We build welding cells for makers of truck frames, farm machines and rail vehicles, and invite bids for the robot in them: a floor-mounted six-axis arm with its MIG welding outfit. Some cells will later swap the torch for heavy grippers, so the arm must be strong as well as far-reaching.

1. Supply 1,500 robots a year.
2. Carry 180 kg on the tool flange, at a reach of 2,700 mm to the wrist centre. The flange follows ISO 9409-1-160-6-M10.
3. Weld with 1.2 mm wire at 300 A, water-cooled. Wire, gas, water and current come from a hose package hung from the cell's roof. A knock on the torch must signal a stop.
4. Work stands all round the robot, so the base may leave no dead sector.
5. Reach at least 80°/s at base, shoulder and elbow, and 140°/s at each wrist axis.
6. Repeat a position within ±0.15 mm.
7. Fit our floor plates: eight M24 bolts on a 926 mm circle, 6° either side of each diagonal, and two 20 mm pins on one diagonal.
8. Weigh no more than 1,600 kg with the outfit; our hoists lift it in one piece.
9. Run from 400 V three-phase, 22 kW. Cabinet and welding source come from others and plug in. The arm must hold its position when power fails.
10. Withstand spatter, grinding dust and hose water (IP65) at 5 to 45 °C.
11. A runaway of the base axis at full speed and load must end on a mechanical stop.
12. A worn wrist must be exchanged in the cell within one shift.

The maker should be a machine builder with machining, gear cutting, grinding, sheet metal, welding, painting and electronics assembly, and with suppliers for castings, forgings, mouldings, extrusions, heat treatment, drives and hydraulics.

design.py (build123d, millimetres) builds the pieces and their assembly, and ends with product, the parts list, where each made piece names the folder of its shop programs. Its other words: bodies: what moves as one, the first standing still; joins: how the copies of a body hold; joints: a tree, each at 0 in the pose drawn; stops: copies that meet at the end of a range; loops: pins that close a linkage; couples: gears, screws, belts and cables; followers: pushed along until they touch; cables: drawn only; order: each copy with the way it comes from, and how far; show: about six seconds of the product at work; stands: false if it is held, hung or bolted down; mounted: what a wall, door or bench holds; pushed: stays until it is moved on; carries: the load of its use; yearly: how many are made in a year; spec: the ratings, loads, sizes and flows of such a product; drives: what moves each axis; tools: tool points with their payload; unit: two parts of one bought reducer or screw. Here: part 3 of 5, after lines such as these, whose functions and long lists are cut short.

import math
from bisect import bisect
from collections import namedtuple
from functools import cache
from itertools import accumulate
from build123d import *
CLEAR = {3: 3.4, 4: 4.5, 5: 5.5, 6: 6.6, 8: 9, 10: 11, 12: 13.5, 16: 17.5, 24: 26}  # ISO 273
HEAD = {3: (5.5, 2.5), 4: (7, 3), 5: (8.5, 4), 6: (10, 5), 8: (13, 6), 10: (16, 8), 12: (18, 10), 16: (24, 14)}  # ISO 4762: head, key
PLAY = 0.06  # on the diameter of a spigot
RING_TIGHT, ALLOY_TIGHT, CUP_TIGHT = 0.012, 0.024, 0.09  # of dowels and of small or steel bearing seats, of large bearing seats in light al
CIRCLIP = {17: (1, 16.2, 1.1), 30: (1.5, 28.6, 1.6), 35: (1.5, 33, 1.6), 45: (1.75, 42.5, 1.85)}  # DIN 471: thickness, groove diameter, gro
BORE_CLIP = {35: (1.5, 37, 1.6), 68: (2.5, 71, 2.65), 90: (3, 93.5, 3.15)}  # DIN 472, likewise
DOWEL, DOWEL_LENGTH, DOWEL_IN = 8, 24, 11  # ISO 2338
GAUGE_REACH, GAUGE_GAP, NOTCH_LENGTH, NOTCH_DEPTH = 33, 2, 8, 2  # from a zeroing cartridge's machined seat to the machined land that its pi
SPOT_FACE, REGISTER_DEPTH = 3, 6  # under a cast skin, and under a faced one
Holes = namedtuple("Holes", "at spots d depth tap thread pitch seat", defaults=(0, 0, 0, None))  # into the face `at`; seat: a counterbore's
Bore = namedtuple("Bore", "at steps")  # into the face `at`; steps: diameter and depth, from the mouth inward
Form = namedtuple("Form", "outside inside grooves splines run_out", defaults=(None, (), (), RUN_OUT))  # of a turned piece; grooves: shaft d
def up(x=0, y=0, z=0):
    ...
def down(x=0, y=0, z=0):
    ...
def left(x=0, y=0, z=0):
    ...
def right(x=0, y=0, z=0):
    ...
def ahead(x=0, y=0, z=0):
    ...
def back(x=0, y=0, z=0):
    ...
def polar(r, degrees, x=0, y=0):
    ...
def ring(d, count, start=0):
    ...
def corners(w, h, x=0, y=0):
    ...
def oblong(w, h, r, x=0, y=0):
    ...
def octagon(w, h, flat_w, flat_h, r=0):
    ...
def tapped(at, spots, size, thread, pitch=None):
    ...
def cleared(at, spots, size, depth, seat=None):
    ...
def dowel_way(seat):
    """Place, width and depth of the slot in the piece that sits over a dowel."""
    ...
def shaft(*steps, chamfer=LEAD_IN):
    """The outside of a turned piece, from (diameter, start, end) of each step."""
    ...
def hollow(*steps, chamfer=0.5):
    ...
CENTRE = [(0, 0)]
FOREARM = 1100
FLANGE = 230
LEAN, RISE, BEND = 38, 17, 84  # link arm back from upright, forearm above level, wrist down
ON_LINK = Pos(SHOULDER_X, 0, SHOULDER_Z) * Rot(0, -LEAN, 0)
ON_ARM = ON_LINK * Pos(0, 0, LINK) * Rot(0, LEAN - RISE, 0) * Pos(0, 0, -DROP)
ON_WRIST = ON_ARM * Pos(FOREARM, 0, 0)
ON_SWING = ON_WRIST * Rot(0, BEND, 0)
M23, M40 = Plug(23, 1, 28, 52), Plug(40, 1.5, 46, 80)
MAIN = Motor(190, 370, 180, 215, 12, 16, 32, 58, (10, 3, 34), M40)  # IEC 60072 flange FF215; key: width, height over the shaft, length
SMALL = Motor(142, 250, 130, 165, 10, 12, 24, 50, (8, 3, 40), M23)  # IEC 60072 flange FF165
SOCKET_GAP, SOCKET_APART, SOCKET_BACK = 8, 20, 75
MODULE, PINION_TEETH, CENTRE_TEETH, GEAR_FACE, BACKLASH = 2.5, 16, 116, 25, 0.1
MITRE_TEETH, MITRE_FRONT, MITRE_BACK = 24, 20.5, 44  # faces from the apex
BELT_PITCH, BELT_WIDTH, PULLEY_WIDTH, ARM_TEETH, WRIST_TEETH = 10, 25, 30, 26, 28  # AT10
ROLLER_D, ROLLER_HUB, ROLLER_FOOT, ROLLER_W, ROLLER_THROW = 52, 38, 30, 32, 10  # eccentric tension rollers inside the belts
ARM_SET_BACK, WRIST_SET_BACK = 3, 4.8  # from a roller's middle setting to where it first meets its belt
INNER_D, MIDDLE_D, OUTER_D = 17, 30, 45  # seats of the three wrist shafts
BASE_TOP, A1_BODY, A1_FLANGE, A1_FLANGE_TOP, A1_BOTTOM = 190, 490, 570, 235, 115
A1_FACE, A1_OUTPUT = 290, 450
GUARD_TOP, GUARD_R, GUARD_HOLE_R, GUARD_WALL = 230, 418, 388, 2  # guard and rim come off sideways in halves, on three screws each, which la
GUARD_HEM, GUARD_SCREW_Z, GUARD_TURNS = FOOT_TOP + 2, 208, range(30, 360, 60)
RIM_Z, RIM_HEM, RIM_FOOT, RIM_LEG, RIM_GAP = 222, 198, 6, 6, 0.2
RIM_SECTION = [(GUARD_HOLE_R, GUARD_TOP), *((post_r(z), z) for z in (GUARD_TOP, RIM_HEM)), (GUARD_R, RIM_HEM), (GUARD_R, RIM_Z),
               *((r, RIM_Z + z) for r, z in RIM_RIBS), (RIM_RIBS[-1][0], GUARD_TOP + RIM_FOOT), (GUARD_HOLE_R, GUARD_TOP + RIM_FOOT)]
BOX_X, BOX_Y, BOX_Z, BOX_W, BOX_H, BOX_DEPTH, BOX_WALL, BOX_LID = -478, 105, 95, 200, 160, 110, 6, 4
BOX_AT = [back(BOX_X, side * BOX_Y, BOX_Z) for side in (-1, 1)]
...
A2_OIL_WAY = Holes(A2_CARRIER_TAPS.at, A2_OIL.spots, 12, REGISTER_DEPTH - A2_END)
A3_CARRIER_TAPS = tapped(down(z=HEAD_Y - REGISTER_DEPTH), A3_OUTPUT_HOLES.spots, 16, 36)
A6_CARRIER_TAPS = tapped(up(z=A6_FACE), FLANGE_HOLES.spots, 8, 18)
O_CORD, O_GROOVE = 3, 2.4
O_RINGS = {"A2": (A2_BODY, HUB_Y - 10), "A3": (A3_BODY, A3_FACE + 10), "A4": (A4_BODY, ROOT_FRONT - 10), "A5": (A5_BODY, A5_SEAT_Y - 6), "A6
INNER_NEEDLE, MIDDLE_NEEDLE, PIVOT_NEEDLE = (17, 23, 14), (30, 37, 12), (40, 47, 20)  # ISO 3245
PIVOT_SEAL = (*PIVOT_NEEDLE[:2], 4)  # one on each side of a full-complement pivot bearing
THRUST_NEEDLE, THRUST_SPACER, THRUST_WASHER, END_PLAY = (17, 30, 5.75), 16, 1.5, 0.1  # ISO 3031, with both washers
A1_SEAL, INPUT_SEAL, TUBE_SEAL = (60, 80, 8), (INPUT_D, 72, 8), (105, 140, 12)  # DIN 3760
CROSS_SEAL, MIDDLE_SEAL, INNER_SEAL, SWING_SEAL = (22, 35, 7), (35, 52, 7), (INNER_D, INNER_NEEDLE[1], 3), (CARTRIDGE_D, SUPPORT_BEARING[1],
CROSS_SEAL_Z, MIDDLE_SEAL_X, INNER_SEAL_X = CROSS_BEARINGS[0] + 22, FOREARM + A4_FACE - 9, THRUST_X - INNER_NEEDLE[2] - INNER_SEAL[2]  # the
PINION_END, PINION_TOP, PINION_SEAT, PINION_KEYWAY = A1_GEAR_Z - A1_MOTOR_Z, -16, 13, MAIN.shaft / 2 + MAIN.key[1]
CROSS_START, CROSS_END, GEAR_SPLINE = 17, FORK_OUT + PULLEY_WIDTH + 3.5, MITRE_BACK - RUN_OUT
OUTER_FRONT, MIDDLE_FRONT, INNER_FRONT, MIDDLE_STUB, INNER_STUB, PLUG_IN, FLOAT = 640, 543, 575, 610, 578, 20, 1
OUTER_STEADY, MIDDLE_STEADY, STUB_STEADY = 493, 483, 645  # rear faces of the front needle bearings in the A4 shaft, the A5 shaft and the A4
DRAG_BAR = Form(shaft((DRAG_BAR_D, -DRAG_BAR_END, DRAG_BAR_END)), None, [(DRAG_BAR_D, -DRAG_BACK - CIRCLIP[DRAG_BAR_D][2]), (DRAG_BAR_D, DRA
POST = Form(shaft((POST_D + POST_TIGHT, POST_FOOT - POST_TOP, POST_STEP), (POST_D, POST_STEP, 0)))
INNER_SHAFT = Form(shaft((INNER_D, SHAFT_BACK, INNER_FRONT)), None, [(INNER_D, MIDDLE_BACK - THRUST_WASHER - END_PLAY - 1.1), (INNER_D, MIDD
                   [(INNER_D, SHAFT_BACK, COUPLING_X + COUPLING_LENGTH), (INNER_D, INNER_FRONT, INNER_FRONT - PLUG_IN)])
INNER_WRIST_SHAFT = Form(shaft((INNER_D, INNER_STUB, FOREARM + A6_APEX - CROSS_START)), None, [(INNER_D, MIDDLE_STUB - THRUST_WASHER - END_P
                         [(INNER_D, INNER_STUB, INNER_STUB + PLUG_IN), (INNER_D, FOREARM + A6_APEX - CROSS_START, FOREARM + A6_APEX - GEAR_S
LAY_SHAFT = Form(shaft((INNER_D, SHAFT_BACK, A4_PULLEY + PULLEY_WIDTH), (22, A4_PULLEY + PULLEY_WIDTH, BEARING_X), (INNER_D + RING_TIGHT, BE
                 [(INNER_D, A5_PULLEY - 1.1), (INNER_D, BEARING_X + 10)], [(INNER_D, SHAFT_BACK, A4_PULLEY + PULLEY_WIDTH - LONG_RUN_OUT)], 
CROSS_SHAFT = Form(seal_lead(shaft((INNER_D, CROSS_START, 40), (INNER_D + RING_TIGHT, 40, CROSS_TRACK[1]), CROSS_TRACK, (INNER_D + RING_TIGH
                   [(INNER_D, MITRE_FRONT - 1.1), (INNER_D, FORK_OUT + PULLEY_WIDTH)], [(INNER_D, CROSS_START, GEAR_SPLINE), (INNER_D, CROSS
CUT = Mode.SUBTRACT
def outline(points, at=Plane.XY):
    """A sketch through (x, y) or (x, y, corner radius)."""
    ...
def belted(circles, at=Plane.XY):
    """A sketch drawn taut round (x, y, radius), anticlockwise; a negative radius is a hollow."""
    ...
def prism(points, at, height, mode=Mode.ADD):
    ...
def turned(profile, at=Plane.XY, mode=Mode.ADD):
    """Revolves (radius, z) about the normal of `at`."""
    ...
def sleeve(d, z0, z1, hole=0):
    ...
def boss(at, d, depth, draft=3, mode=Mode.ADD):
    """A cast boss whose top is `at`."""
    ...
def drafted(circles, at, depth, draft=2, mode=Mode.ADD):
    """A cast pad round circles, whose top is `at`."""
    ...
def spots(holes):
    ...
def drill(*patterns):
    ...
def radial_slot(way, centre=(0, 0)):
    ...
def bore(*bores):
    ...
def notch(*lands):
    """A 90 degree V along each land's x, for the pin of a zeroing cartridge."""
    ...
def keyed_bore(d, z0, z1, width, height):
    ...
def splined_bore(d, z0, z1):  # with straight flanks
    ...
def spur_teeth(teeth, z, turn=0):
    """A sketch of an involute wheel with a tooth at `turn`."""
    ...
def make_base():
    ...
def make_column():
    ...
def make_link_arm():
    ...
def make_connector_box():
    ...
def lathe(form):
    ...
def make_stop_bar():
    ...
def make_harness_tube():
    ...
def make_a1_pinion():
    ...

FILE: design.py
# ---------------------------------------------------------------- milled, sheet and moulded pieces


def motor_plate_casting(stock=0, draft=3):
    with BuildPart() as plate:
        drafted(oblong(132, 408, 33 - stock * math.tan(math.radians(draft))), up(z=PLATE_THICK + stock), PLATE_THICK + 2 * stock, draft)
    return plate.part


def make_motor_plate():
    with BuildPart() as plate:
        add(motor_plate_casting())
        bore(*PLATE_SEATS)
        drill(PLATE_HOLES, PLATE_PIN_HOLE, *PLATE_MOTOR_TAPS)
        radial_slot(PLATE_PIN_SLOT, *PLATE_PIN_HOLE.spots)
    return plate.part


def make_stop_block():
    with BuildPart() as block:
        prism(corners(STOP_W, STOP_H), up(), STOP_LENGTH)
        drill(STOP_HOLES, STOP_DOWEL_WAY, *BUFFER_TAPS, STOP_HOLDER_TAP)
    return block.part


def make_trailing_stop():
    shoulder = DRAG_LUG_TOP - DRAG_FOOT
    half = [(DRAG_LENGTH / 2, 0, 0), (DRAG_LENGTH / 2, shoulder, 0), (DRAG_NOSE / 2, shoulder, DRAG_FILLET), (DRAG_NOSE / 2, DRAG_HEIGHT, 0)]
    with BuildPart() as block:
        prism(half + [(-x, z, r) for x, z, r in half[::-1]], right(0, DRAG_W / 2), DRAG_W)
        bore(*(Bore(face(0, 0, z).offset(DRAG_LENGTH / 2), [(DRAG_HOLES.d, DRAG_LENGTH / 2)]) for face in (ahead, back) for z in DRAG_BARS))
    return block.part


def make_zero_post():
    with BuildPart() as post:
        lathe(POST)
        notch(up())
    return post.part


def make_gauge_holder():
    with BuildPart() as holder:
        prism(GAUGE_HOLDER_OUTLINE, right(0, GAUGE_HOLDER_W / 2), GAUGE_HOLDER_W)
        drill(GAUGE_HOLDER_HOLES, GAUGE_TAPS[5])
    return holder.part


def make_media_panel():
    with BuildPart() as panel:
        prism([(0, 0, 2 * MEDIA_THICK), (MEDIA_FOOT, 0), (MEDIA_FOOT, MEDIA_THICK), (MEDIA_THICK, MEDIA_THICK, MEDIA_THICK), (MEDIA_THICK, MEDIA_H), (0, MEDIA_H)], right(0, MEDIA_W / 2), MEDIA_W)
        fillet(panel.edges().filter_by(Axis.X).group_by(Axis.Z)[-1] + panel.edges().filter_by(Axis.Z).group_by(Axis.X)[-1], MEDIA_CORNER)
        drill(MEDIA_HOLES, *MEDIA_PORTS)
    return panel.part


def make_a4_collar():
    strip = corners(COLLAR_THICK, COLLAR_LENGTH, (A4_NOSE + COLLAR_THICK) / 2, A4_FRONT - COLLAR_LENGTH / 2)
    with BuildPart() as collar:
        revolve(outline(strip, Plane(Rot(0, 0, COLLAR_GAP) * Plane.XZ.location)), Axis.Z, 180 - 2 * COLLAR_GAP)
        for holes in COLLAR_HOLES[:2]:
            drill(holes)
            turned([(0, 0), (COLLAR_SINK / 2, 0), (0, -COLLAR_SINK / 2)], holes.at, CUT)
    return collar.part


def make_torch_bracket():
    with BuildPart() as bracket:
        prism(BRACKET_OUTLINE, right(0, BRACKET_W / 2), BRACKET_W)
        bore(TORCH_SEAT)
        prism(corners(40, CLAMP_SLIT, -20), TORCH_AT.offset(1), -CLAMP_HEIGHT - 2, CUT)
        drill(BAR_HOLES, CLAMP_HOLE, CLAMP_TAP)
    return bracket.part


def make_feeder_rail():
    with BuildPart() as rail:
        prism(oblong(RAIL_W, RAIL_H, 2 * RAIL_WALL), ahead(RAIL_BACK, 0, RAIL_H / 2), RAIL_FRONT - RAIL_BACK)
        prism(oblong(RAIL_W - 2 * RAIL_WALL, RAIL_H - 2 * RAIL_WALL, RAIL_WALL), ahead(RAIL_BACK, 0, RAIL_H / 2), RAIL_FRONT - RAIL_BACK, CUT)
        drill(RAIL_HOLES, RAIL_PORTS, FEEDER_HOLES, FEEDER_PORTS, MEDIA_TAPS)
    return rail.part


def make_cable_lid():
    with BuildPart() as lid:
        prism(LID_OUTLINE, up(), LID_THICK)
        drill(LID_HOLES)
    return lid.part


def make_harness_strap():
    with BuildPart() as strap:
        prism(STRAP_OUTLINE, up(), STRAP_THICK)
        drill(STRAP_HOLES)
    return strap.part


def make_motor_socket_lid():
    with BuildPart() as lid:
        prism(BOX_LID_OUTLINE, up(), BOX_LID)
        prism(X30_WINDOW, up(), BOX_LID, CUT)
        drill(BOX_LID_HOLES, X30_TAPS)
    return lid.part


def make_data_socket_lid():
    with BuildPart() as lid:
        prism(BOX_LID_OUTLINE, up(), BOX_LID)
        drill(BOX_LID_HOLES, X31_PORT, X31_TAPS)
    return lid.part


def make_resolver_board():
    with BuildPart() as board:
        prism(corners(BOARD_W, BOARD_H, 0, BOARD_Y), up(), BOARD_THICK)
        drill(Holes(up(z=BOARD_THICK), BOARD_FIXING, 3.2, BOARD_THICK))
    return board.part


def half_ring(profile):
    revolve(outline(profile, Plane(Rot(0, 0, RIM_GAP) * Plane.XZ.location)), Axis.Z, 180 - 2 * RIM_GAP)


def make_cable_guard():
    with BuildPart() as guard:
        half_ring(sleeve(2 * (GUARD_R + GUARD_WALL), GUARD_HEM, RIM_Z, 2 * GUARD_R))
        drill(*GUARD_HOLES[:3])
    return guard.part


def make_guard_rim():
    with BuildPart() as rim:
        half_ring(RIM_SECTION)
        drill(*RIM_HOLES, *RIM_VENTS)
    return rim.part


def shroud_body(stations, wall=0):
    """The faceted cover of the counterbalance along z, or the room in it."""
    w, h, flat_w, flat_h = SHROUD
    (start, _), (knee, drawn), (end, nose) = stations
    rows = [(start - wall, 0), (knee - wall * 0.3, drawn), (end - wall, nose - wall * 0.4)]
    with BuildPart() as cover:
        add(Solid.make_loft([outline(octagon(w - 2 * (t + wall), h - 2 * (t + wall), flat_w - 1.1 * (t + wall), flat_h - 0.6 * (t + wall), 22 - wall), up(z=z)).wire() for z, t in rows], ruled=True))
        if stations is SHROUD_FRONT:
            half = SHROUD_PANEL / 2 + 0.4 * wall
            for turn in (0, 180):
                prism([(0, -half), (20, -half - 20), (20, half + 20), (0, half)], Plane(Rot(0, 0, turn) * Pos(w / 2 + 1.5 - wall, 0) * Rot(0, -PANEL_LEAN, 0)), end, CUT)
    return cover.part


def shroud_openings(stations, mode):
    end = stations[-1][0]
    prism(SHROUD_NOTCH, ahead(-200), 400, mode)
    for x, y in SHROUD_FIXING:
        turned(sleeve(BUSH_D, end - SHROUD_WALL, end), up(x, y), mode)
    if stations is SHROUD_FRONT:
        boss(down(z=end - SHROUD_WALL), 92, SHROUD_WALL, mode=mode)
        for taps in (MANOMETER_TAP, FILLING_TAP):
            boss(down(taps.at.origin.Y, taps.at.origin.Z, end - SHROUD_WALL), WINDOW_D, SHROUD_WALL, mode=mode)


def shroud(stations):
    with BuildPart() as cover:
        add(shroud_body(stations))
        add(shroud_body(stations, SHROUD_WALL), mode=CUT)
        shroud_openings(stations, CUT)
    return cover.part


def make_front_balance_cover():
    return shroud(SHROUD_FRONT)


def make_rear_balance_cover():
    return shroud(SHROUD_REAR)


# ---------------------------------------------------------------- motors and reducers, bought


def socket_places(motor):
    """Mouth and size of the power and of the resolver socket."""
    return [(down((motor.side + plug.d) / 2 + SOCKET_GAP, y, motor.length - SOCKET_BACK - plug.d / 2 - 4), plug) for y, plug in ((SOCKET_APART, motor.plug), (-SOCKET_APART, M23))]


def make_stator(motor):
    side, length, flat = motor.side, motor.length, round(motor.side * 0.39)
    with BuildPart() as stator:
        prism(octagon(side, side, side - 14, side - 14), up(), motor.flange)
        turned(sleeve(motor.pilot - PLAY, -4, 0))
        for size, start, end in ((side - 4, 0, length - 40), (side, 0, 42), (side, 44, length - 122), (side, length - 120, length - 28)):  # end shield, stator pack, brake housing
            prism(octagon(size, size, flat - side + size, flat - side + size, 8), up(z=start), end - start)
        turned([(0, length - 30), (side * 0.33, length - 30), (side * 0.31, length, 6), (0, length)])
        for at, plug in socket_places(motor):
            prism(oblong(plug.d, plug.d, 8), ahead(side / 2 - 8, at.origin.Y, length - SOCKET_BACK), 8 + SOCKET_GAP + plug.d)
            turned(sleeve(plug.thread, -5, 10), at)
        turned([(0, -5), (20.05, -5), (20.05, 44), (side * 0.28, 44), (side * 0.28, length - 122), (20.05, length - 122), (20.05, length - 104), (side * 0.35, length - 104),
                (side * 0.35, length - 54), (30, length - 54), (30, length - 12), (0, length - 12)], mode=CUT)
        drill(cleared(up(z=motor.flange), ring(motor.circle, 4, 45), motor.screw, motor.flange))
    return stator.part


def make_rotor(motor):
    width, height, length = motor.key
    with BuildPart() as rotor:
        lathe(Form(shaft((motor.shaft - PLAY / 3, -motor.reach, -4), (40, -4, 46), (motor.side * 0.56 - 1.5, 46, motor.length - 124), (40, motor.length - 124, motor.length - 56), (20, motor.length - 56, motor.length - 16))))
        extrude(belted([(-motor.reach + 7, 0, width / 2), (-motor.reach + length - 3, 0, width / 2)], Plane((0, 0, 0), (0, 0, 1), (1, 0, 0))), amount=motor.shaft / 2 + height)
        drill(rotor_tap(motor))
    return rotor.part


def rotor_tap(motor):
    return tapped(down(z=-motor.reach), CENTRE, 12 if motor is MAIN else 8, 26)


def make_brake(motor):
    return make_ring(motor.side * 0.7, 40.4, motor.length - 104, motor.length - 58)


def make_resolver(motor):
    return make_ring(60, 20.6, motor.length - 44, motor.length - 18)


def make_ring(outer, inner, start, end):
    with BuildPart() as piece:
        turned(sleeve(outer, start, end, inner))
    return piece.part


def make_plug(size):
    bore_r, r, length = size.thread / 2, size.d / 2, size.length
    with BuildPart() as plug:
        turned([(bore_r, 0), (r, 0), (r, 18), (r - 1.5, 19), (r - 1.5, length - 12), (0.65 * r, length), (0, length), (0, 10), (bore_r, 10)])
    return plug.part


def reducer_part(outside, inside, *holes, slot=None, o_ring=None):
    with BuildPart() as part:
        lathe(Form(shaft(*outside)))
        for d, start, end in inside:
            turned(sleeve(d, start, end), mode=CUT)
        drill(*holes)
        if slot:
            radial_slot(slot)
        if o_ring:
            d, z = O_RINGS[o_ring]
            turned(sleeve(d + 1, z - 2, z + 2, d - 2 * O_GROOVE), mode=CUT)
    return part.part


def make_a1_case():
    return reducer_part([(A1_BODY - PLAY, A1_BOTTOM, BASE_TOP), (A1_FLANGE, BASE_TOP, A1_FLANGE_TOP), (A1_BODY, A1_FLANGE_TOP, 277)], [(432.1, A1_BOTTOM, 277), (460, A1_BOTTOM + 22, A1_BOTTOM + 28)], A1_CASE_HOLES, A1_DRAIN, slot=POST_WAY)


def make_a1_carrier():
    return reducer_part([(432, A1_BOTTOM, 277.1), (A1_OUTPUT - PLAY, 277.1, A1_FACE)], [(138.1, A1_BOTTOM, A1_FACE), (TUBE_SEAL[1], A1_BOTTOM, A1_BOTTOM + TUBE_SEAL[2])], A1_OUTPUT_HOLES, slot=dowel_way(A1_DOWEL))


def make_a1_centre_gear():
    with BuildPart() as gear:
        extrude(spur_teeth(CENTRE_TEETH, A1_GEAR_Z, 180 / CENTRE_TEETH), amount=GEAR_FACE - 1, dir=(0, 0, 1))
        turned(sleeve(138, 150, A1_GEAR_Z))
        turned(sleeve(TUBE_D + 4, 140, 340), mode=CUT)
    return gear.part


def make_a2_case():
    return reducer_part([(A2_BODY - PLAY, A2_END, HUB_Y), (A2_FLANGE, HUB_Y, -6)], [(A2_CARRIER + 0.1, A2_END + 3.9, 0)], A2_CASE_HOLES, o_ring="A2")


def make_a2_carrier():
    return reducer_part([(A2_CARRIER - PLAY, A2_END + 4, REGISTER_DEPTH)], [(INPUT_D + 0.1, A2_END, REGISTER_DEPTH)], A2_CARRIER_TAPS, A2_OIL_WAY)


def make_a3_case():
    return reducer_part([(292, HEAD_Y + 3, A3_FLANGE_TOP), (A3_FLANGE, A3_FLANGE_TOP, A3_FACE), (A3_BODY - PLAY, A3_FACE, A3_END)], [(A3_OUTPUT + 0.1, HEAD_Y, A3_END)], A3_CASE_HOLES, A3_DRAIN,
                        slot=dowel_way(A3_DOWEL._replace(at=down(z=A3_FACE))), o_ring="A3")


def make_a3_carrier():
    return reducer_part([(A3_OUTPUT - PLAY, HEAD_Y - REGISTER_DEPTH, A3_END - 4)], [(INPUT_D + 0.1, A3_MOTOR_Y - A3_INPUT[0] - 1, A3_END)], A3_CARRIER_TAPS)


def make_input_gear(length, bolt):
    with BuildPart() as gear:
        lathe(Form(shaft((INPUT_D, -length, -18), chamfer=2), hollow((20, -length, DRAW_TIP - bolt), (CLEAR[12], DRAW_TIP - bolt, -18))))
        keyed_bore(MAIN.shaft, -MAIN.reach, 0, *MAIN.key[:2])
    return gear.part


def make_a4_case():
    with BuildPart() as case:
        add(reducer_part([(A4_BODY - PLAY, A4_BACK, ROOT_FRONT), (A4_FLANGE, ROOT_FRONT, A4_FLANGE_TOP), (A4_NOSE, A4_FLANGE_TOP, A4_FRONT)], [(A4_OUTPUT + 0.1, A4_BACK, A4_FRONT)], A4_CASE_HOLES, *COLLAR_TAPS, *A4_OIL, o_ring="A4"))
        notch(A4_LAND)
    return case.part


def make_a4_carrier():
    return reducer_part([(A4_OUTPUT - PLAY, A4_BACK + 4, FOREARM + A4_FACE)], [(62.1, A4_BACK, 700), (76.1, 660, 690), (48, 700, FOREARM), (MIDDLE_SEAL[1], MIDDLE_SEAL_X, FOREARM)], A4_OUTPUT_HOLES, slot=dowel_way(A4_DOWEL._replace(at=down(z=FOREARM + A4_FACE))))


def make_a4_input():
    with BuildPart() as hub:
        turned(sleeve(62, A4_BACK - 6, 699.9, 36))
        turned(sleeve(76, 660.1, 689.9, 36))
        turned(sleeve(MIDDLE_NEEDLE[1], A4_BACK, STUB_STEADY + MIDDLE_NEEDLE[2]), mode=CUT)
        splined_bore(48, A4_BACK - 6, OUTER_FRONT + 2 * FLOAT)
    return hub.part


def make_a5_case():
    return reducer_part([(A5_BODY - PLAY, A5_FACE + 6, A5_SEAT_Y), (A5_FLANGE, A5_SEAT_Y, FORK_OUT)], [(A5_OUTPUT + 0.1, A5_FACE, FORK_OUT)], A5_CASE_HOLES, A5_COVER_TAPS, slot=dowel_way(A5_DOWEL._replace(at=up(z=A5_SEAT_Y))), o_ring="A5")


def make_a5_carrier():
    return reducer_part([(A5_OUTPUT - PLAY, A5_FACE, FORK_OUT - 2)], [(26.1, A5_FACE + 6, FORK_OUT), (40.1, 60, 80)], A5_OUTPUT_HOLES)


def make_a5_input():
    with BuildPart() as rod:
        lathe(Form(shaft((26, A5_FACE + 6.1, 60.1), (40, 60.1, 79.9), (26, 79.9, FORK_OUT), (INNER_D, FORK_OUT, CROSS_END)), None, CROSS_SHAFT.grooves[1:], CROSS_SHAFT.splines[1:]))
    return rod.part

def make_a6_case():
    return reducer_part([(56, 47, A6_BACK), (120, A6_BACK, 127), (A6_BODY - PLAY, 127, SWING_FRONT), (2 * BARREL_R, SWING_FRONT, A6_FLANGE_TOP), (A6_NOSE, A6_FLANGE_TOP, A6_FRONT)],
                        [(26.1, 40, 150), (A6_OUTPUT + 0.1, 142, A6_FRONT)], A6_CASE_HOLES, o_ring="A6")


def make_a6_carrier():
    return reducer_part([(A6_OUTPUT - PLAY, 142.1, A6_FACE)], [(26.1, 140, 180)], A6_CARRIER_TAPS)


def make_a6_input():
    with BuildPart() as rod:
        lathe(Form(shaft((INNER_D, CROSS_START, MITRE_BACK + 1), (26, MITRE_BACK + 1, 179.9)), None, CROSS_SHAFT.grooves[:1], CROSS_SHAFT.splines[:1]))
    return rod.part


# ---------------------------------------------------------------- drive parts, bought


def make_mitre_gear(d):
    """Its apex is the origin."""
    pitch_r = MODULE * MITRE_TEETH / 2
    flank = [(-3.6, 2.65), (-1.6, 2.35), (0, 1.85), (1.3, 1.35), (2.5, 0.75)]  # height over the pitch cone, half the thickness
    tooth = [(h, -t) for h, t in flank] + flank[::-1]
    ends = [outline([(h * k, t * k) for h, t in tooth], Plane((pitch_r * k, 0, pitch_r * k), (1, 0, -1), (1, 0, 1))).wire() for k in (0.73, 1)]
    with BuildPart() as gear:
        turned([(0, MITRE_FRONT), (18.5, MITRE_FRONT), (18.5, 22), (28.5, 33), (22, 38), (22, MITRE_BACK), (0, MITRE_BACK)])
        add([Rot(0, 0, (k + 0.25) * 360 / MITRE_TEETH) * Solid.make_loft(ends, ruled=True) for k in range(MITRE_TEETH)])
        splined_bore(d, MITRE_FRONT, MITRE_BACK)
    return gear.part


def make_pulley(teeth, d, hub=PULLEY_WIDTH):
    """AT10, with one flange; the two pulleys of a belt have theirs on opposite sides."""
    r = teeth * BELT_PITCH / (2 * math.pi) - 0.93
    groove = [(r, -0.39), (r - 2.6, -0.28), (r - 2.6, 0.28), (r, 0.39)]
    with BuildPart() as pulley:
        prism([polar(radius, (k + 0.5 + part) * 360 / teeth) for k in range(teeth) for radius, part in groove], up(z=2), PULLEY_WIDTH - 3)
        turned(sleeve(2 * r + 6, 1, 2))
        if d == INNER_D:
            for start in (0, PULLEY_WIDTH / 2 + 3):
                turned(sleeve(2 * r - 13, start, start + PULLEY_WIDTH / 2 - 3, d + 13), mode=CUT)
        turned(sleeve(d + 6, 0, hub))
        splined_bore(d, 0, hub)
        if d > INNER_D:
            turned(sleeve(d + 1, hub - 4, hub), mode=CUT)
    return pulley.part


def make_belt(teeth, centres):
    """AT10, round like pulleys at the origin and at x = centres."""
    r, turn = teeth * BELT_PITCH / (2 * math.pi), teeth * BELT_PITCH / 2

    def along(s, depth):
        lap, s = divmod(s, centres + turn)
        x, y = (s, r - depth) if s < centres else polar(r - depth, 90 - 180 * (s - centres) / turn, centres)
        return (centres - x, -y) if lap else (x, y)

    tooth = [(-3.6, 0.9), (-2.5, 3.4), (2.5, 3.4), (3.6, 0.9)]
    with BuildPart() as belt:
        extrude(belted([(0, 0, r + 1.1), (centres, 0, r + 1.1)]), amount=BELT_WIDTH / 2, both=True)
        extrude(Face(Wire.make_polygon([along((k + 0.5) * BELT_PITCH + s, depth) for k in range(teeth + 2 * centres // BELT_PITCH) for s, depth in tooth])), amount=BELT_WIDTH, both=True, mode=CUT)
    return belt.part


def make_roller_eccentric():
    with BuildPart() as hub:
        turned(sleeve(ROLLER_FOOT, 0, 2))
        turned(sleeve(ROLLER_HUB, 2, ROLLER_W), up(-ROLLER_THROW))
        drill(ROLLER_HOLE)
    return hub.part


def make_tension_roller():
    with BuildPart() as roller:
        turned(sleeve(ROLLER_D, 2.5, ROLLER_W, ROLLER_HUB), up(-ROLLER_THROW))
    return roller.part


def make_coupling():
    with BuildPart() as coupling:
        lathe(Form(shaft((COUPLING_D, 0, 52), (32, 52, COUPLING_LENGTH))))
        keyed_bore(SMALL.shaft, 0, ARM_BACK - PLATE_THICK + SMALL.reach + FLOAT - COUPLING_X, *SMALL.key[:2])
        bore(Bore(down(), [(SMALL.shaft, COUPLING_HUB)]))
        splined_bore(INNER_D, SHAFT_BACK - FLOAT - COUPLING_X, COUPLING_LENGTH)
        prism(corners(COUPLING_SLIT, COUPLING_D, 0, COUPLING_D / 2), up(), COUPLING_HUB, CUT)
        prism(corners(COUPLING_D + 2, COUPLING_D, 0, COUPLING_D / 2), up(z=COUPLING_HUB), COUPLING_SLIT, CUT)
        drill(COUPLING_HOLE, COUPLING_TAP)
    return coupling.part


def make_spline_sleeve(d, front, stub, way):
    """Joins a forearm shaft that ends at `front` to a wrist shaft that starts at `stub`."""
    with BuildPart() as muff:
        lathe(Form(shaft((d + 6, front - PLUG_IN, stub + PLUG_IN), chamfer=0.5), hollow((way, front - PLUG_IN, stub + PLUG_IN), chamfer=(d + 1 - way) / 2)))
        splined_bore(d, front - PLUG_IN, front + FLOAT)
        splined_bore(d, stub, stub + PLUG_IN)
    return muff.part


def raceway(d, outer, width, play=0):
    r = d / 2 + 0.16 * (outer - d) + play
    return [(r, 0.3 * width), (r - 1, 0.4 * width), (r - 1, 0.6 * width), (r, 0.7 * width)]


def make_inner_ring(d, outer, width):
    track = raceway(d, outer, width)
    with BuildPart() as bearing:
        turned([(d / 2, 0), (track[0][0], 0), *track, (track[0][0], width), (d / 2, width)])
    return bearing.part


def make_outer_ring(d, outer, width):
    balls, race = raceway(d, outer, width, 0.05), outer / 2 - 0.14 * (outer - d)
    lip = balls[0][0]
    with BuildPart() as bearing:
        turned([(lip, 0.4), (race, 0.4), (race, 0), (outer / 2, 0), (outer / 2, width), (race, width), (race, width - 0.4), (lip, width - 0.4), *balls[::-1]])
    return bearing.part


def make_needle_bearing(d, outer, width):
    return make_ring(outer + CUP_TIGHT, d + 0.04, 0, width)


def make_lip_seal(d, outer, width, grip=0):
    with BuildPart() as seal:
        turned([(d / 2 + 2, 0), (outer / 2, 0), (outer / 2, width), (outer / 2 - 2, width), (outer / 2 - 2, 2), (d / 2 + 3.5, 2), (d / 2 + 3, width - 1), (d / 2 - grip, width - 1), (d / 2 - grip, width - 2.5)])
    return seal.part


def make_slim_seal(d, outer, width):
    with BuildPart() as seal:
        turned([(d / 2 + 1, 0), (outer / 2, 0), (outer / 2, width), (outer / 2 - 1.2, width), (outer / 2 - 1.4, 1.2), (d / 2 + 0.6, width - 0.3), (d / 2, width - 0.3), (d / 2, width - 1)])
    return seal.part


def make_o_ring(name):
    with BuildPart() as seal:
        Torus(O_RINGS[name][0] / 2 - O_GROOVE + O_CORD / 2, O_CORD / 2)
    return seal.part


def make_circlip(d):
    thick, groove, _ = CIRCLIP[d]
    with BuildPart() as clip:
        turned(sleeve(groove + 2 + d / 6, 0, thick, groove))
        prism(corners(3, d, 0, -d / 2), up(), thick, CUT)
    return clip.part


def make_bore_circlip(d):
    thick, groove, _ = BORE_CLIP[d]
    with BuildPart() as clip:
        turned(sleeve(groove, 0, thick))
        turned(sleeve(groove - 2 - d / 10, 0, thick), up(0, -d / 60), CUT)
        prism(corners(d / 5, d, 0, -d / 2), up(), thick, CUT)
    return clip.part


def make_sealing_cap(d, width):
    with BuildPart() as cap:
        turned([(d / 2 - 3, 0), (d / 2, 0), (d / 2 + 0.2, 1), (d / 2 + 0.2, width), (0, width), (0, width - 2.5), (d / 2 - 3, width - 2.5)])
    return cap.part


# ---------------------------------------------------------------- counterbalance, fittings and welding outfit, bought


def make_balance_cylinder():
    with BuildPart() as cylinder:
        turned([(0, -206), (40, -206), (40, 496), (28, 496), (28, 520), (0, 520)], ahead())
        prism(oblong(100, 100, 10), ahead(-50), 100)
        turned(sleeve(70, 3 - EAR_IN, EAR_IN - 3), left())
        prism(oblong(64, 2 * ACCUMULATOR_Z + 56, 10), ahead(ACCUMULATOR_X), 45)  # manifold
        for taps in (MANOMETER_TAP, FILLING_TAP):
            boss(taps.at, 22, 24, 0)
        for taps in SHROUD_TAPS:
            prism(oblong(96, 196, 12), taps.at, -10)
        turned(sleeve(ROD_D + 0.1, -100, 520), ahead(), CUT)
        bore(*(Bore(taps.at.offset(EAR_IN - 3 - TRUNNION_FLOOR), [(PIN_D, EAR_IN - 3 - TRUNNION_FLOOR)]) for taps in TRUNNION_TAPS))
        drill(*TRUNNION_TAPS, *SHROUD_TAPS, ACCUMULATOR_TAPS, MANOMETER_TAP, FILLING_TAP, SAFETY_TAP)
    return cylinder.part


def make_balance_rod():
    with BuildPart() as rod:
        turned(sleeve(ROD_D, -ROD_LENGTH, -25), ahead())
        turned(sleeve(76, -20, 20, PIN_D + 0.04), left())
    return rod.part


def make_accumulator():
    with BuildPart() as vessel:
        turned([(0, -14), (8, -14), (8, 0), (20, 0), (20, 14), (60, 30, 40), (60, 140, 45), (14, 152), (14, 168), (0, 168)])
    return vessel.part


def make_manometer():
    with BuildPart() as gauge:
        turned([(0, -10), (5, -10), (5, 0), (9, 0), (9, 12), (20, 12), (20, 36, 2), (0, 36)])
    return gauge.part


def make_filling_coupling():  # the oil is pumped in and let off here, so that the rod is pinned without load
    with BuildPart() as coupling:
        turned([(0, -9), (5, -9), (5, 0), (8, 0), (8, 18), (10, 18), (10, 37, 2), (0, 37)])
        prism(ring(17 / math.cos(math.pi / 6), 6), up(), 8)
    return coupling.part


def make_safety_valve():
    with BuildPart() as valve:
        turned([(0, -12), (8, -12), (8, 0), (11, 0), (11, 48, 3), (0, 48)])
        prism(ring(24 / math.cos(math.pi / 6), 6), up(), 12)
        turned(sleeve(4, -12, 12), left(z=20), CUT)  # outlets
    return valve.part


def make_bellows():
    folds = [(30.5, 0), (30.5, 10), *((54 - 12 * (k % 2), 13 + 5 * k) for k in range(9)), (17, BELLOWS_LENGTH - 5), (17, BELLOWS_LENGTH)]
    with BuildPart() as bellows:
        turned(folds + [(14.1, BELLOWS_LENGTH), (14.1, BELLOWS_LENGTH - 6), *((r - 3.5, z + {0: 0.7, 8: -0.7}.get(k, 0)) for k, (r, z) in list(enumerate(folds[2:-2]))[::-1]), (27.3, 11.2), (27.3, 0)])
    return bellows.part


def make_cover_bush():  # takes the screw's preload off the plastic
    with BuildPart() as bush:
        turned(sleeve(BUSH_D - 0.3, 0, SHROUD_WALL, CLEAR[6]))
        turned(sleeve(16, SHROUD_WALL, SHROUD_WALL + BUSH_COLLAR, CLEAR[6]))
    return bush.part


def make_buffer(d, length, stud):
    with BuildPart() as buffer:
        turned([(0, -stud - 2), (stud / 2, -stud - 2), (stud / 2, 0), (d / 2, 0), (d / 2, length, d / 8), (0, length)])
    return buffer.part


def make_harness_clamp():  # one half
    with BuildPart() as jaw:
        prism(oblong(JAW_W, JAW_L, 3), up(), JAW_H)
        turned([(0, -JAW_W / 2), *hollow((SLEEVE_D, -JAW_W / 2, JAW_W / 2), chamfer=2), (0, JAW_W / 2)], ahead(), CUT)
        drill(JAW_HOLES)
    return jaw.part


def make_harness_bush():  # keeps the harness off the tube's edge
    r = TUBE_BORE / 2
    with BuildPart() as bush:
        turned([(r - 2, -20), (r - 0.8, -20), (r + 0.04, -17), (r + 0.04, 0), (r + 4, 0), (r + 4, 6, 1), (r - 3, 6, 5.5), (r - 3, -14)])
    return bush.part


def make_conduit_holder():
    with BuildPart() as holder:
        turned([(0, -15), (5, -15), (5, 0), (15, 0), (15, 14), (0, 14)])
        turned([(HOLDER_BORE / 2, -HOLDER_W / 2, 3), (HOLDER_D / 2, -HOLDER_W / 2, 5), (HOLDER_D / 2, HOLDER_W / 2, 5), (HOLDER_BORE / 2, HOLDER_W / 2, 3)], left(z=HOLDER_HEIGHT))
    return holder.part


def make_holder_band():
    with BuildPart() as band:
        turned(sleeve(HOLDER_D + 3, -10, 10, HOLDER_D), left(z=HOLDER_HEIGHT))
        prism(corners(34, 34), up(), 20, CUT)
    return band.part


def make_zeroing_cartridge():  # its pin is sprung back; the probe pushes it out by up to 6 mm
    tip = GAUGE_GAP - GAUGE_REACH
    with BuildPart() as cartridge:
        turned([(0, tip), (1.5, tip + 2), (1.5, tip + 5), (4, tip + 5), (4, -10), (5, -10), (5, 0), (8, 0), (8, 6), (9, 6), (9, 14, 1), (0, 14)])
    return cartridge.part


def make_oil_plug(size, length):
    with BuildPart() as plug:
        turned([(0, -length), (size / 2, -length), (size / 2, 0), (0.6 * size + 1, 0), (0.6 * size + 1, 3), (0, 3)])
        prism(ring(size / 2 / math.cos(math.pi / 6), 6), up(z=3), -size / 2 + 1, CUT)
    return plug.part


def make_vent_plug():
    with BuildPart() as plug:
        add(make_oil_plug(16, 12))
        turned(sleeve(8, -12, -6), mode=CUT)
    return plug.part


def make_grommet(ways):
    with BuildPart() as grommet:
        turned(sleeve(BOX_PORT.d, 0, BOX_WALL))
        turned(sleeve(BOX_PORT.d + 3, BOX_WALL, BOX_WALL + GROMMET_LIP))
        drill(*(Holes(up(z=BOX_WALL + GROMMET_LIP), [spot], lead, BOX_WALL + GROMMET_LIP) for spot, lead in ways))
    return grommet.part


def make_motor_socket():  # bulkhead housing, size 48B
    with BuildPart() as socket:
        prism(oblong(165, 90, 4), up(), 4)
        prism(oblong(132, 88, 5), up(), 41)
        prism(oblong(112, 74, 3), up(), -16)
        prism(oblong(122, 78, 3), up(z=41), -20, CUT)
        drill(cleared(up(z=4), X30_TAPS.spots, 6, 4))
    return socket.part


def make_data_socket():  # M23 flange socket
    with BuildPart() as socket:
        prism(oblong(32, 32, 3), up(), 3)
        turned([(0, -12), (9.5, -12), (9.5, 0), (11.5, 0), (11.5, 22), (9.5, 22), (9.5, 10), (0, 10)])
        drill(cleared(up(z=3), X31_TAPS.spots, 3, 3))
    return socket.part


def make_feeder_chassis():
    with BuildPart() as feeder:
        prism(oblong(FEEDER_W - 2 * HOOD_WALL, FEEDER_H - HOOD_WALL, 6, 0, (FEEDER_H - HOOD_WALL) / 2), ahead(-FEEDER_L / 2), FEEDER_L)
        prism(oblong(FEEDER_L - 10, FEEDER_W - 16, 6), up(), -18)
        for at in spots(FEEDER_TAPS):  # insulating feet
            boss(at, 34, FEEDER_FOOT, 0)
        for sockets, face in ((FEEDER_FRONT, ahead), (FEEDER_REAR, back)):
            for y, z, d in sockets.values():
                turned([(0, 0), (d / 2 + 4, 0), (d / 2 + 4, 6), (d / 2, 6), (d / 2, FEEDER_SOCKET, 2), (0, FEEDER_SOCKET)], face(0, y, z).offset(FEEDER_L / 2))
        for y in (-55, -10, 35):  # wire inch, wire back and gas test buttons
            turned(sleeve(16, 0, 8), ahead(FEEDER_L / 2, y, 190))
        drill(FEEDER_TAPS, *HOOD_TAPS)
    return feeder.part


def make_feeder_hood():
    with BuildPart() as hood:
        for inset, mode in ((0, Mode.ADD), (HOOD_WALL, CUT)):
            half, top = FEEDER_W / 2 - inset, FEEDER_H - inset
            prism([(-half, 8), (half, 8), (half, top, 7.5 - inset), (-half, top, 7.5 - inset)], ahead(-FEEDER_L / 2 - 2), FEEDER_L + 4, mode)
        drill(*HOOD_HOLES)
    return hood.part


def make_bulkhead_union(way):
    with BuildPart() as union:
        turned([(0, -UNION_TAIL), (6.5, -UNION_TAIL), (6.5, -UNION_STUD), (8, -UNION_STUD), (8, 0), (11, 0), (11, UNION_HEIGHT, 2), (0, UNION_HEIGHT)])
        prism(ring(24 / math.cos(math.pi / 6), 6), up(), 8)
        turned(sleeve(6, -UNION_TAIL, way), mode=CUT)
    return union.part


def make_panel_connector(d, pin):
    with BuildPart() as socket:
        turned([(0, -UNION_TAIL), (8, -UNION_TAIL), (8, -UNION_STUD), (10, -UNION_STUD), (10, 0), (d / 2 + 3, 0), (d / 2 + 3, 5), (d / 2, 5), (d / 2, UNION_HEIGHT),
                (d / 2 - 2, UNION_HEIGHT), (d / 2 - 2, 8), (pin / 2, 8), (pin / 2, UNION_HEIGHT - 5), (0, UNION_HEIGHT - 5)])
    return socket.part


def make_drain_nipple():
    with BuildPart() as nipple:
        prism(ring(22 / math.cos(math.pi / 6), 6), up(), 7)
        turned([(0, -12), (8, -12), (8, 0), (5, 0), (5, 26), (0, 26)])
        turned(sleeve(7, -12, 26), mode=CUT)
    return nipple.part


def make_union_nut(size):
    flats, thick = 1.5 * size, size / 2
    with BuildPart() as nut:
        prism(ring(flats / math.cos(math.pi / 6), 6), up(), thick)
        turned([(size / 2, 0), (flats / 2, 0), (0.6 * flats, 1.4), (0.6 * flats, thick - 1.4), (flats / 2, thick), (size / 2, thick)], mode=Mode.INTERSECT)
    return nut.part


def make_collision_sensor():
    with BuildPart() as sensor:
        turned([(0, -4), (15 - PLAY / 2, -4), (15 - PLAY / 2, 0), (SENSOR_D / 2, 0), (SENSOR_D / 2, 18), *((SENSOR_D / 2 - 4 + 4 * (k % 2), 21 + 4 * k) for k in range(7)),
                (SENSOR_D / 2, 48), (SENSOR_D / 2, 72), (26, 72), (26, SENSOR_LENGTH), (0, SENSOR_LENGTH)])
        turned(sleeve(16, -20, 0), SENSOR_PLUG)
        drill(*SENSOR_TAPS)
    return sensor.part


def make_torch_body():
    with BuildPart() as torch:
        turned([(3, TORCH_TOP), (18, TORCH_TOP), (18, -122), (16, -122), (16, -112), (22, -112, 3), (22, -44, 2), (17, -44), (17, -34), (21, -34), (21, -CLAMP_HEIGHT), (TORCH_D / 2, -CLAMP_HEIGHT),
                (TORCH_D / 2, 2), (13.5, 2), (13.5, 18), (8, 18), (8, 0), (3, 0)])
    return torch.part


def make_torch_nut():
    with BuildPart() as nut:
        turned([(13.5, 4), (19, 4), (19, 30, 4), (14, 40), (10.2, 40), (10.2, 22), (13.5, 22)])
        drill(Holes(up(z=40), ring(41, 12), 5, 40))
    return nut.part


def make_torch_neck():
    with BuildPart() as neck:
        turned([(3, 1), (7.97, 1), (7.97, 18), (12, 18), (12, 22), (10, 22), (10, NECK_STRAIGHT), (3, NECK_STRAIGHT)])
        with BuildSketch(up(z=NECK_STRAIGHT)):
            Circle(10)
            Circle(3, mode=CUT)
        revolve(axis=Axis((NECK_R, 0, NECK_STRAIGHT), (0, 1, 0)), revolution_arc=NECK_BEND)
        turned([(3, -NECK_END), (10, -NECK_END), (10, 0), (9, 0), (9, 12), (6, 12), (6, 34), (4, 34), (4, 22), (3, 22)], Plane(NOZZLE_AT))
        turned(sleeve(2.5, -7, 7), Plane(NOZZLE_AT * left(z=17).location), CUT)  # gas holes
    return neck.part


def make_contact_tip():
    with BuildPart() as tip:
        turned([(0.7, 25), (4, 25), (4, 34), (5, 34), (5, 56), (3, NOZZLE_LENGTH - 2), (0.7, NOZZLE_LENGTH - 2)])
    return tip.part


def make_gas_nozzle():
    with BuildPart() as nozzle:
        turned([(9, 0), (12.5, 0), (12.5, 8), (11.5, 9), (12.5, 10), (12.5, 50), (9.5, NOZZLE_LENGTH), (8, NOZZLE_LENGTH), (10, 50), (10, 12), (9, 12)])
    return nozzle.part


@cache
def make_screw(size, length):
    head, key = HEAD[size]
    with BuildPart() as screw:
        turned([(0, -length), (size / 2 - 0.6, -length), (size / 2, 0.6 - length), (size / 2, 0), (head / 2, 0), (head / 2, 0.9 * size), (head / 2 - 0.1 * size, size), (0, size)])
        prism(ring(key / math.cos(math.pi / 6), 6), up(z=size), -0.55 * size, CUT)
    return screw.part


def make_collar_screw():
    with BuildPart() as screw:
        turned([(0, -16), (1.6, -16), (2, -15.6), (2, 2 - COLLAR_SINK / 2), (COLLAR_SINK / 2, 0), (0, 0)])
        prism(ring(2.5 / math.cos(math.pi / 6), 6), up(), -1.8, CUT)
    return screw.part


def make_dowel(d, length):
    with BuildPart() as dowel:
        lathe(Form(shaft((d + RING_TIGHT, 0, length), chamfer=1)))
    return dowel.part


# ---------------------------------------------------------------- places


def on(frame, at, z=0):
    return frame * at.location * Pos(0, 0, z)


def seats(frame, *patterns, lift=0):
    """Where the heads of a pattern's screws bear."""
    return [on(frame, at, lift - (holes.seat[1] if holes.seat else 0)) for holes in patterns for at in spots(holes)]


def clip_places(frame, form):
    return [frame * Pos(0, 0, z + 0.05) for _, z in form.grooves]


FLOOR, OVER = Pos(), Pos(0, 0, PULLEY_WIDTH) * Rot(180, 0, 0)
ARM_AXIS, SWING_AXIS, A5_AXIS = on(ON_ARM, ahead()), on(ON_SWING, ahead()), on(ON_WRIST, left())
ON_PLATE, ON_DISC = on(ON_ARM, PLATE_AT), on(ON_SWING, ahead(FLANGE))
BOXES = [at.location for at in BOX_AT]
BOX_LIDS = [box * Pos(0, 0, BOX_DEPTH) for box in BOXES]
MAIN_MOTORS = [A1_MOTOR_AT.location, A2_MOTOR_AT.location, on(ON_ARM, A3_MOTOR_AT)]
WRIST_MOTORS = [on(ON_PLATE, seat.at) for seat in PLATE_SEATS]
MOTORS = [*((place, MAIN) for place in MAIN_MOTORS), *((place, SMALL) for place in WRIST_MOTORS)]
POWER_PLUGS, RESOLVER_PLUGS = [[on(place, socket_places(motor)[k][0]) for place, motor in MOTORS] for k in (0, 1)]
LAY_AXES = [on(ON_ARM, ahead(0, 0, z)) for z in (MOTOR_PITCH, -MOTOR_PITCH)]
COUPLINGS = [axis * Pos(0, 0, COUPLING_X) for axis in (*LAY_AXES, ARM_AXIS)]
CROSS_AXES = [on(ON_WRIST, at) for at in CARTRIDGES]
A6_INPUT = SWING_AXIS * Rot(0, 0, -BEND)  # its mitre gear has rolled round the transfer gear
STOPS = [A2_STOP_AT.location, on(ON_ARM, A3_STOP_AT), A1_STOP_AT.location]
ON_DRAG = Pos(0, DRAG_Y, DRAG_FOOT)
STOP_BARS = [on(ON_DRAG, ahead(z=z)) for z in DRAG_BARS]
GROMMETS = [box * Pos(*BOX_WAY) for box in BOXES]
ON_PANEL = on(ON_RAIL, MEDIA_AT)
FITTINGS = {name: on(ON_PANEL, port.at) for name, port in zip(MEDIA, MEDIA_PORTS)}
HARNESS_CLAMPS = [on(FLOOR, taps.at, JAW_H) for taps in (BASE_CLAMP_TAPS, RIDGE_CLAMP_TAPS)]
ROLLER_SPACER = A4_BELT_X - A5_BELT_X
ROLLER_SEATS = [*seats(ON_ARM, ARM_ROLLER_TAPS[0]), *seats(ON_ARM, ARM_ROLLER_TAPS[1], lift=ROLLER_SPACER), *seats(ON_WRIST, *WRIST_ROLLER_TAPS)]
ROLLER_TURNS = [side * math.degrees(math.asin(set_back / ROLLER_THROW)) for set_back in (ARM_SET_BACK, WRIST_SET_BACK) for side in (-1, 1)]
ROLLERS = [seat * Rot(0, 0, turn) for seat, turn in zip(ROLLER_SEATS, ROLLER_TURNS)]
PINS = [*(on(ON_BALANCE, taps.at, PIN_LENGTH) for taps in TRUNNION_TAPS), on(ON_LINK, PIN_SEAT.at, PIN_GAP)]
PIVOTS = [on(FLOOR, seat.at, PIVOT_SEAL[2] - EAR_DEPTH) for seat in EAR_SEATS]
HOLDERS = [on(frame, at) for frame, planes in ((FLOOR, DECK_HOLDERS), (ON_LINK, LINK_HOLDERS), (STOPS[1], [STOP_HOLDER_TAP.at]), (ON_ARM, [ARM_HOLDER])) for at in planes]
GAUGES = [seats(frame, taps)[0] for frame, taps in zip((FLOOR, FLOOR, ON_ARM, ON_WRIST, ON_WRIST, SWING_AXIS), GAUGE_TAPS)]
OIL_PLUGS = [*seats(FLOOR, A1_OIL, A2_OIL), *seats(ON_ARM, A3_OIL), *seats(on(ON_ARM, A3_AT), A3_DRAIN), *seats(ON_WRIST, WRIST_OIL), *seats(ON_SWING, SWING_DRAIN)]
VENT_PLUGS = [*seats(ON_WRIST, WRIST_FILL), *seats(ON_SWING, SWING_OIL)]
DOWELS = [seats(frame, seat, lift=-DOWEL_IN)[0] for frame, seat in ((FLOOR, A1_DOWEL), (ON_ARM, A3_DOWEL), (ON_WRIST, A4_DOWEL), (ON_WRIST, A5_DOWEL))]

CLIPS = [*clip_places(ARM_AXIS, INNER_SHAFT), *clip_places(ARM_AXIS, INNER_WRIST_SHAFT), *(place for axis in LAY_AXES for place in clip_places(axis, LAY_SHAFT)),
         *(place for axis in CROSS_AXES for place in clip_places(axis, CROSS_SHAFT)), clip_places(A5_AXIS, CROSS_SHAFT)[1], clip_places(SWING_AXIS, CROSS_SHAFT)[0]]
WASHERS = [ARM_AXIS * Pos(0, 0, x) for x in (MIDDLE_BACK - THRUST_WASHER - END_PLAY, MIDDLE_FRONT + END_PLAY, MIDDLE_STUB - THRUST_WASHER - END_PLAY)]

SCREWS = {  # name: size, length, the body that carries them, places; class 12.9 from M8 up, else 8.8, all with thread locker, which no join lists
    "A1 case screw": (16, 70, "base", seats(FLOOR, A1_CASE_HOLES)),
    "A1 carrier screw": (16, 200, "column", seats(FLOOR, A1_OUTPUT_HOLES)),
    "Guard screw": (8, 20, "base", seats(FLOOR, *GUARD_HOLES)),
    "Box screw": (6, 16, "base", [place for box in BOXES for place in seats(box, BOX_HOLES)]),
    "Box lid screw": (6, 12, "base", [place for lid in BOX_LIDS for place in seats(lid, BOX_LID_HOLES)]),
    "Board screw": (3, 8, "base", seats(BOXES[1], BOARD_TAPS, lift=BOARD_THICK)),
    "Motor socket screw": (6, 10, "base", seats(BOX_LIDS[0], X30_TAPS, lift=4)),
    "Data socket screw": (3, 8, "base", seats(BOX_LIDS[1], X31_TAPS, lift=3)),
    "Earth screw": (8, 16, "base", seats(FLOOR, EARTH_TAP, lift=1.6)),
    "Base clamp screw": (6, 60, "base", seats(HARNESS_CLAMPS[0], JAW_HOLES)),
    "Ridge clamp screw": (6, 60, "column", seats(HARNESS_CLAMPS[1], JAW_HOLES)),
    "A1 motor screw": (12, 35, "column", seats(FLOOR, A1_MOTOR_TAPS, lift=MAIN.flange)),
    "Pinion screw": (12, 60, "A1 rotor", [on(MAIN_MOTORS[0], down(z=PINION_END + PINION_SEAT))]),
    "A2 carrier screw": (16, 70, "column", seats(FLOOR, A2_CARRIER_HOLES)),
    "A2 motor screw": (12, 35, "column", seats(FLOOR, A2_MOTOR_TAPS, lift=MAIN.flange)),
    "A2 draw bolt": (12, A2_INPUT[1], "A2 rotor", [on(MAIN_MOTORS[1], down(z=DRAW_TIP - A2_INPUT[1]))]),
    "A1 stop screw": (12, 65, "column", seats(STOPS[2], STOP_HOLES)),
    "A2 stop screw": (12, 65, "column", seats(STOPS[0], STOP_HOLES)),
    "A2 case screw": (12, 50, "link arm", seats(on(ON_LINK, left()), A2_CASE_HOLES)),
    "A3 carrier screw": (16, 55, "link arm", seats(ON_LINK, A3_OUTPUT_HOLES)),
    "Cable lid screw": (5, 10, "link arm", seats(ON_LINK, LID_TAPS, lift=LID_THICK)),
    "Strap screw": (6, 12, "link arm", seats(ON_LINK, STRAP_TAPS, lift=STRAP_THICK)),
    "Pivot screw": (16, 140, "cylinder", [pin * Pos(0, 0, -16) for pin in PINS[:2]]),
    "Rod pin screw": (16, 140, "link arm", [PINS[2] * Pos(0, 0, -16)]),
    "Front cover screw": (6, 12, "cylinder", seats(ON_BALANCE, SHROUD_TAPS[0], lift=SHROUD_WALL + BUSH_COLLAR)),
    "Rear cover screw": (6, 12, "cylinder", seats(ON_BALANCE, SHROUD_TAPS[1], lift=SHROUD_WALL + BUSH_COLLAR)),
    "A3 case screw": (12, 50, "forearm", seats(on(ON_ARM, A3_AT), A3_CASE_HOLES)),
    "A3 motor screw": (12, 35, "forearm", seats(ON_ARM, A3_MOTOR_TAPS, lift=MAIN.flange)),
    "A3 draw bolt": (12, A3_INPUT[1], "A3 rotor", [on(MAIN_MOTORS[2], down(z=DRAW_TIP - A3_INPUT[1]))]),
    "A3 stop screw": (12, 75, "forearm", seats(STOPS[1], STOP_HOLES)),
    "A4 roller screw": (8, 45, "forearm", seats(ROLLERS[0], ROLLER_HOLE)),
    "A5 roller screw": (8, 80, "forearm", seats(ROLLERS[1], ROLLER_HOLE)),
    "Motor plate screw": (10, 30, "forearm", seats(ON_PLATE, PLATE_HOLES)),
    "Wrist motor screw": (10, 30, "forearm", seats(ON_PLATE, *PLATE_MOTOR_TAPS, lift=SMALL.flange)),
    "Root flange screw": (12, 55, "forearm", seats(ARM_AXIS, ROOT_HOLES)),
    "Wrist root screw": (10, 40, "forearm", seats(ARM_AXIS, A4_CASE_HOLES)),
    "Rail screw": (10, 25, "forearm", seats(ON_RAIL, RAIL_HOLES)),
    "Feeder screw": (8, 16, "forearm", seats(ON_RAIL, FEEDER_HOLES)),
    "Hood screw": (4, 8, "forearm", seats(ON_FEEDER, *HOOD_HOLES)),
    "Media panel screw": (5, 10, "forearm", seats(ON_PANEL, MEDIA_HOLES)),
    "A4 carrier screw": (10, 150, "wrist", seats(ARM_AXIS, A4_OUTPUT_HOLES)),
    "A5 cartridge screw": (6, 16, "wrist", seats(CROSS_AXES[0], CARTRIDGE_HOLES)),
    "A6 cartridge screw": (6, 16, "wrist", [place for axis in CROSS_AXES[1:] for place in seats(axis, CARTRIDGE_HOLES)]),
    "A5 case screw": (8, 25, "wrist", seats(A5_AXIS, A5_CASE_HOLES)),
    "Wrist roller screw": (8, 35, "wrist", [place for roller in ROLLERS[2:] for place in seats(roller, ROLLER_HOLE)]),
    "A5 cover screw": (FAR.size, 30, "wrist", seats(ON_WRIST, FAR_TAPS, lift=COVER_SEAT) + seats(A5_AXIS, A5_COVER_TAPS, lift=COVER_SEAT)),
    "A6 cover screw": (NEAR.size, 30, "wrist", seats(ON_WRIST, NEAR_TAPS, lift=COVER_SEAT)),
    "A5 carrier screw": (10, 80, "swing", seats(on(ON_SWING, left()), A5_OUTPUT_HOLES)),
    "A6 case screw": (8, 35, "swing", seats(SWING_AXIS, A6_CASE_HOLES)[1:-1]),
    "Gauge holder screw": (8, 45, "swing", seats(SWING_AXIS, GAUGE_HOLDER_HOLES)),
    "Flange screw": (8, 30, "flange", seats(SWING_AXIS, FLANGE_HOLES)),
    "Disc screw": (10, 30, "flange", seats(ON_DISC, DISC_HOLES)),
    "Sensor screw": (6, 30, "flange", seats(ON_DISC, SENSOR_HOLES)),
    "Bracket screw": (8, 20, "flange", seats(ON_BRACKET, BAR_HOLES)),
    "Clamp screw": (6, 35, "flange", seats(ON_BRACKET, CLAMP_HOLE)),
}


def each(places, piece):
    return [place * piece for place in places]


def screws(name):
    size, length, _, places = SCREWS[name]
    return each(places, make_screw(size, length))


if __name__ == "__main__":
    assembly = Compound(children=[
        FLOOR * make_base(),  # Base-1
        *each([Rot(0, 0, turn) for turn in (0, 180)], make_cable_guard()),  # Cable guard
        *each([Rot(0, 0, turn) for turn in (0, 180)], make_guard_rim()),  # Guard rim
        *each(BOXES, make_connector_box()),  # Connector box
        GROMMETS[0] * make_grommet(POWER_WAYS),  # Power grommet-1
        GROMMETS[1] * make_grommet(SIGNAL_WAYS),  # Signal grommet-1
        BOX_LIDS[0] * make_motor_socket_lid(),  # Motor socket lid-1
        BOX_LIDS[1] * make_data_socket_lid(),  # Data socket lid-1
        BOX_LIDS[0] * Pos(0, 0, BOX_LID) * make_motor_socket(),  # Motor socket-1
        BOX_LIDS[1] * Pos(0, 0, BOX_LID) * make_data_socket(),  # Data socket-1
        on(BOXES[1], BOARD_TAPS.at) * make_resolver_board(),  # Resolver board-1
        EARTH_TAP.at.location * make_ring(16, 8.4, 0, 1.6),  # Earth washer-1
        ON_DRAG * make_trailing_stop(),  # Trailing stop-1
        *each([bar * Pos(0, 0, z) for bar in STOP_BARS for z in (1 - DRAG_LENGTH / 2, DRAG_LENGTH / 2 - 1 - DRAG_BUSH[2])], make_ring(DRAG_BUSH[1] + CUP_TIGHT, DRAG_BAR_D + 0.1, 0, DRAG_BUSH[2])),  # Stop bush
        *each(STOP_BARS, make_stop_bar()),  # Stop bar
        *each([place for bar in STOP_BARS for place in clip_places(bar, DRAG_BAR)], make_circlip(DRAG_BAR_D)),  # Stop bar circlip
        FLOOR * make_a1_case(),  # A1 reducer case-1
        A1_LAND.location * make_zero_post(),  # Zero post-1
        A1_DRAIN.at.location * make_drain_nipple(),  # Drain nipple-1
        *each(DOWELS, make_dowel(DOWEL, DOWEL_LENGTH)),  # Reducer dowel
        FLOOR * make_a1_carrier(),  # A1 reducer carrier-1
        A1_AT.location * make_a1_centre_gear(),  # A1 centre gear-1
        FLOOR * make_column(),  # Column-1
        TUBE_SEAT.at.location * make_harness_tube(),  # Harness tube-1
        *each([on(TUBE_SEAT.at.location, at) for at in (up(z=TUBE_COLLAR), down(z=-TUBE_LENGTH))], make_harness_bush()),  # Harness bush
        *each([clamp * Rot(turn, 0, 0) for clamp in HARNESS_CLAMPS for turn in (180, 0)], make_harness_clamp()),  # Harness clamp
        Pos(0, 0, A1_BOTTOM) * make_lip_seal(*TUBE_SEAL, 1.1),  # Tube seal-1
        MAIN_MOTORS[0] * make_a1_pinion(),  # A1 pinion-1
        on(MAIN_MOTORS[0], down(z=-20)) * make_lip_seal(*A1_SEAL),  # Pinion seal-1
        *each([on(MAIN_MOTORS[1], down(z=-24)), on(ON_ARM, A3_SEAL_SEAT.at, -10)], make_lip_seal(*INPUT_SEAL)),  # Input seal
        *each(MAIN_MOTORS, make_stator(MAIN)),  # Main motor stator
        *each(MAIN_MOTORS, make_rotor(MAIN)),  # Main motor rotor
        *each(MAIN_MOTORS, make_brake(MAIN)),  # Main motor brake
        *each(MAIN_MOTORS, make_resolver(MAIN)),  # Main motor resolver
        *each(WRIST_MOTORS, make_stator(SMALL)),  # Wrist motor stator
        *each(WRIST_MOTORS, make_rotor(SMALL)),  # Wrist motor rotor
        *each(WRIST_MOTORS, make_brake(SMALL)),  # Wrist motor brake
        *each(WRIST_MOTORS, make_resolver(SMALL)),  # Wrist motor resolver
        *each(POWER_PLUGS[:3], make_plug(M40)),  # Main power plug
        *each(POWER_PLUGS[3:], make_plug(M23)),  # Power plug
        *each(RESOLVER_PLUGS, make_plug(M23)),  # Resolver plug
        on(ON_LINK, left()) * make_a2_case(),  # A2 reducer case-1
        A2_AT.location * make_a2_carrier(),  # A2 reducer carrier-1
        MAIN_MOTORS[1] * make_input_gear(*A2_INPUT),  # A2 reducer input-1
        ON_LINK * make_link_arm(),  # Link arm-1
        on(ON_LINK, LID_AT) * make_cable_lid(),  # Cable lid-1
        on(ON_LINK, STRAP_AT) * make_harness_strap(),  # Harness strap-1
        *each(STOPS, make_stop_block()),  # Stop block
        *each([place for stop in STOPS[:2] for place in seats(stop, *BUFFER_TAPS)], make_buffer(*BUFFER)),  # Stop buffer
        *each(seats(STOPS[2], *BUFFER_TAPS), make_buffer(*A1_BUFFER)),  # Crash buffer
        *each([stop * Pos(0, 0, -STOP_DOWEL_IN) for stop in STOPS], make_dowel(*STOP_DOWEL)),  # Stop dowel
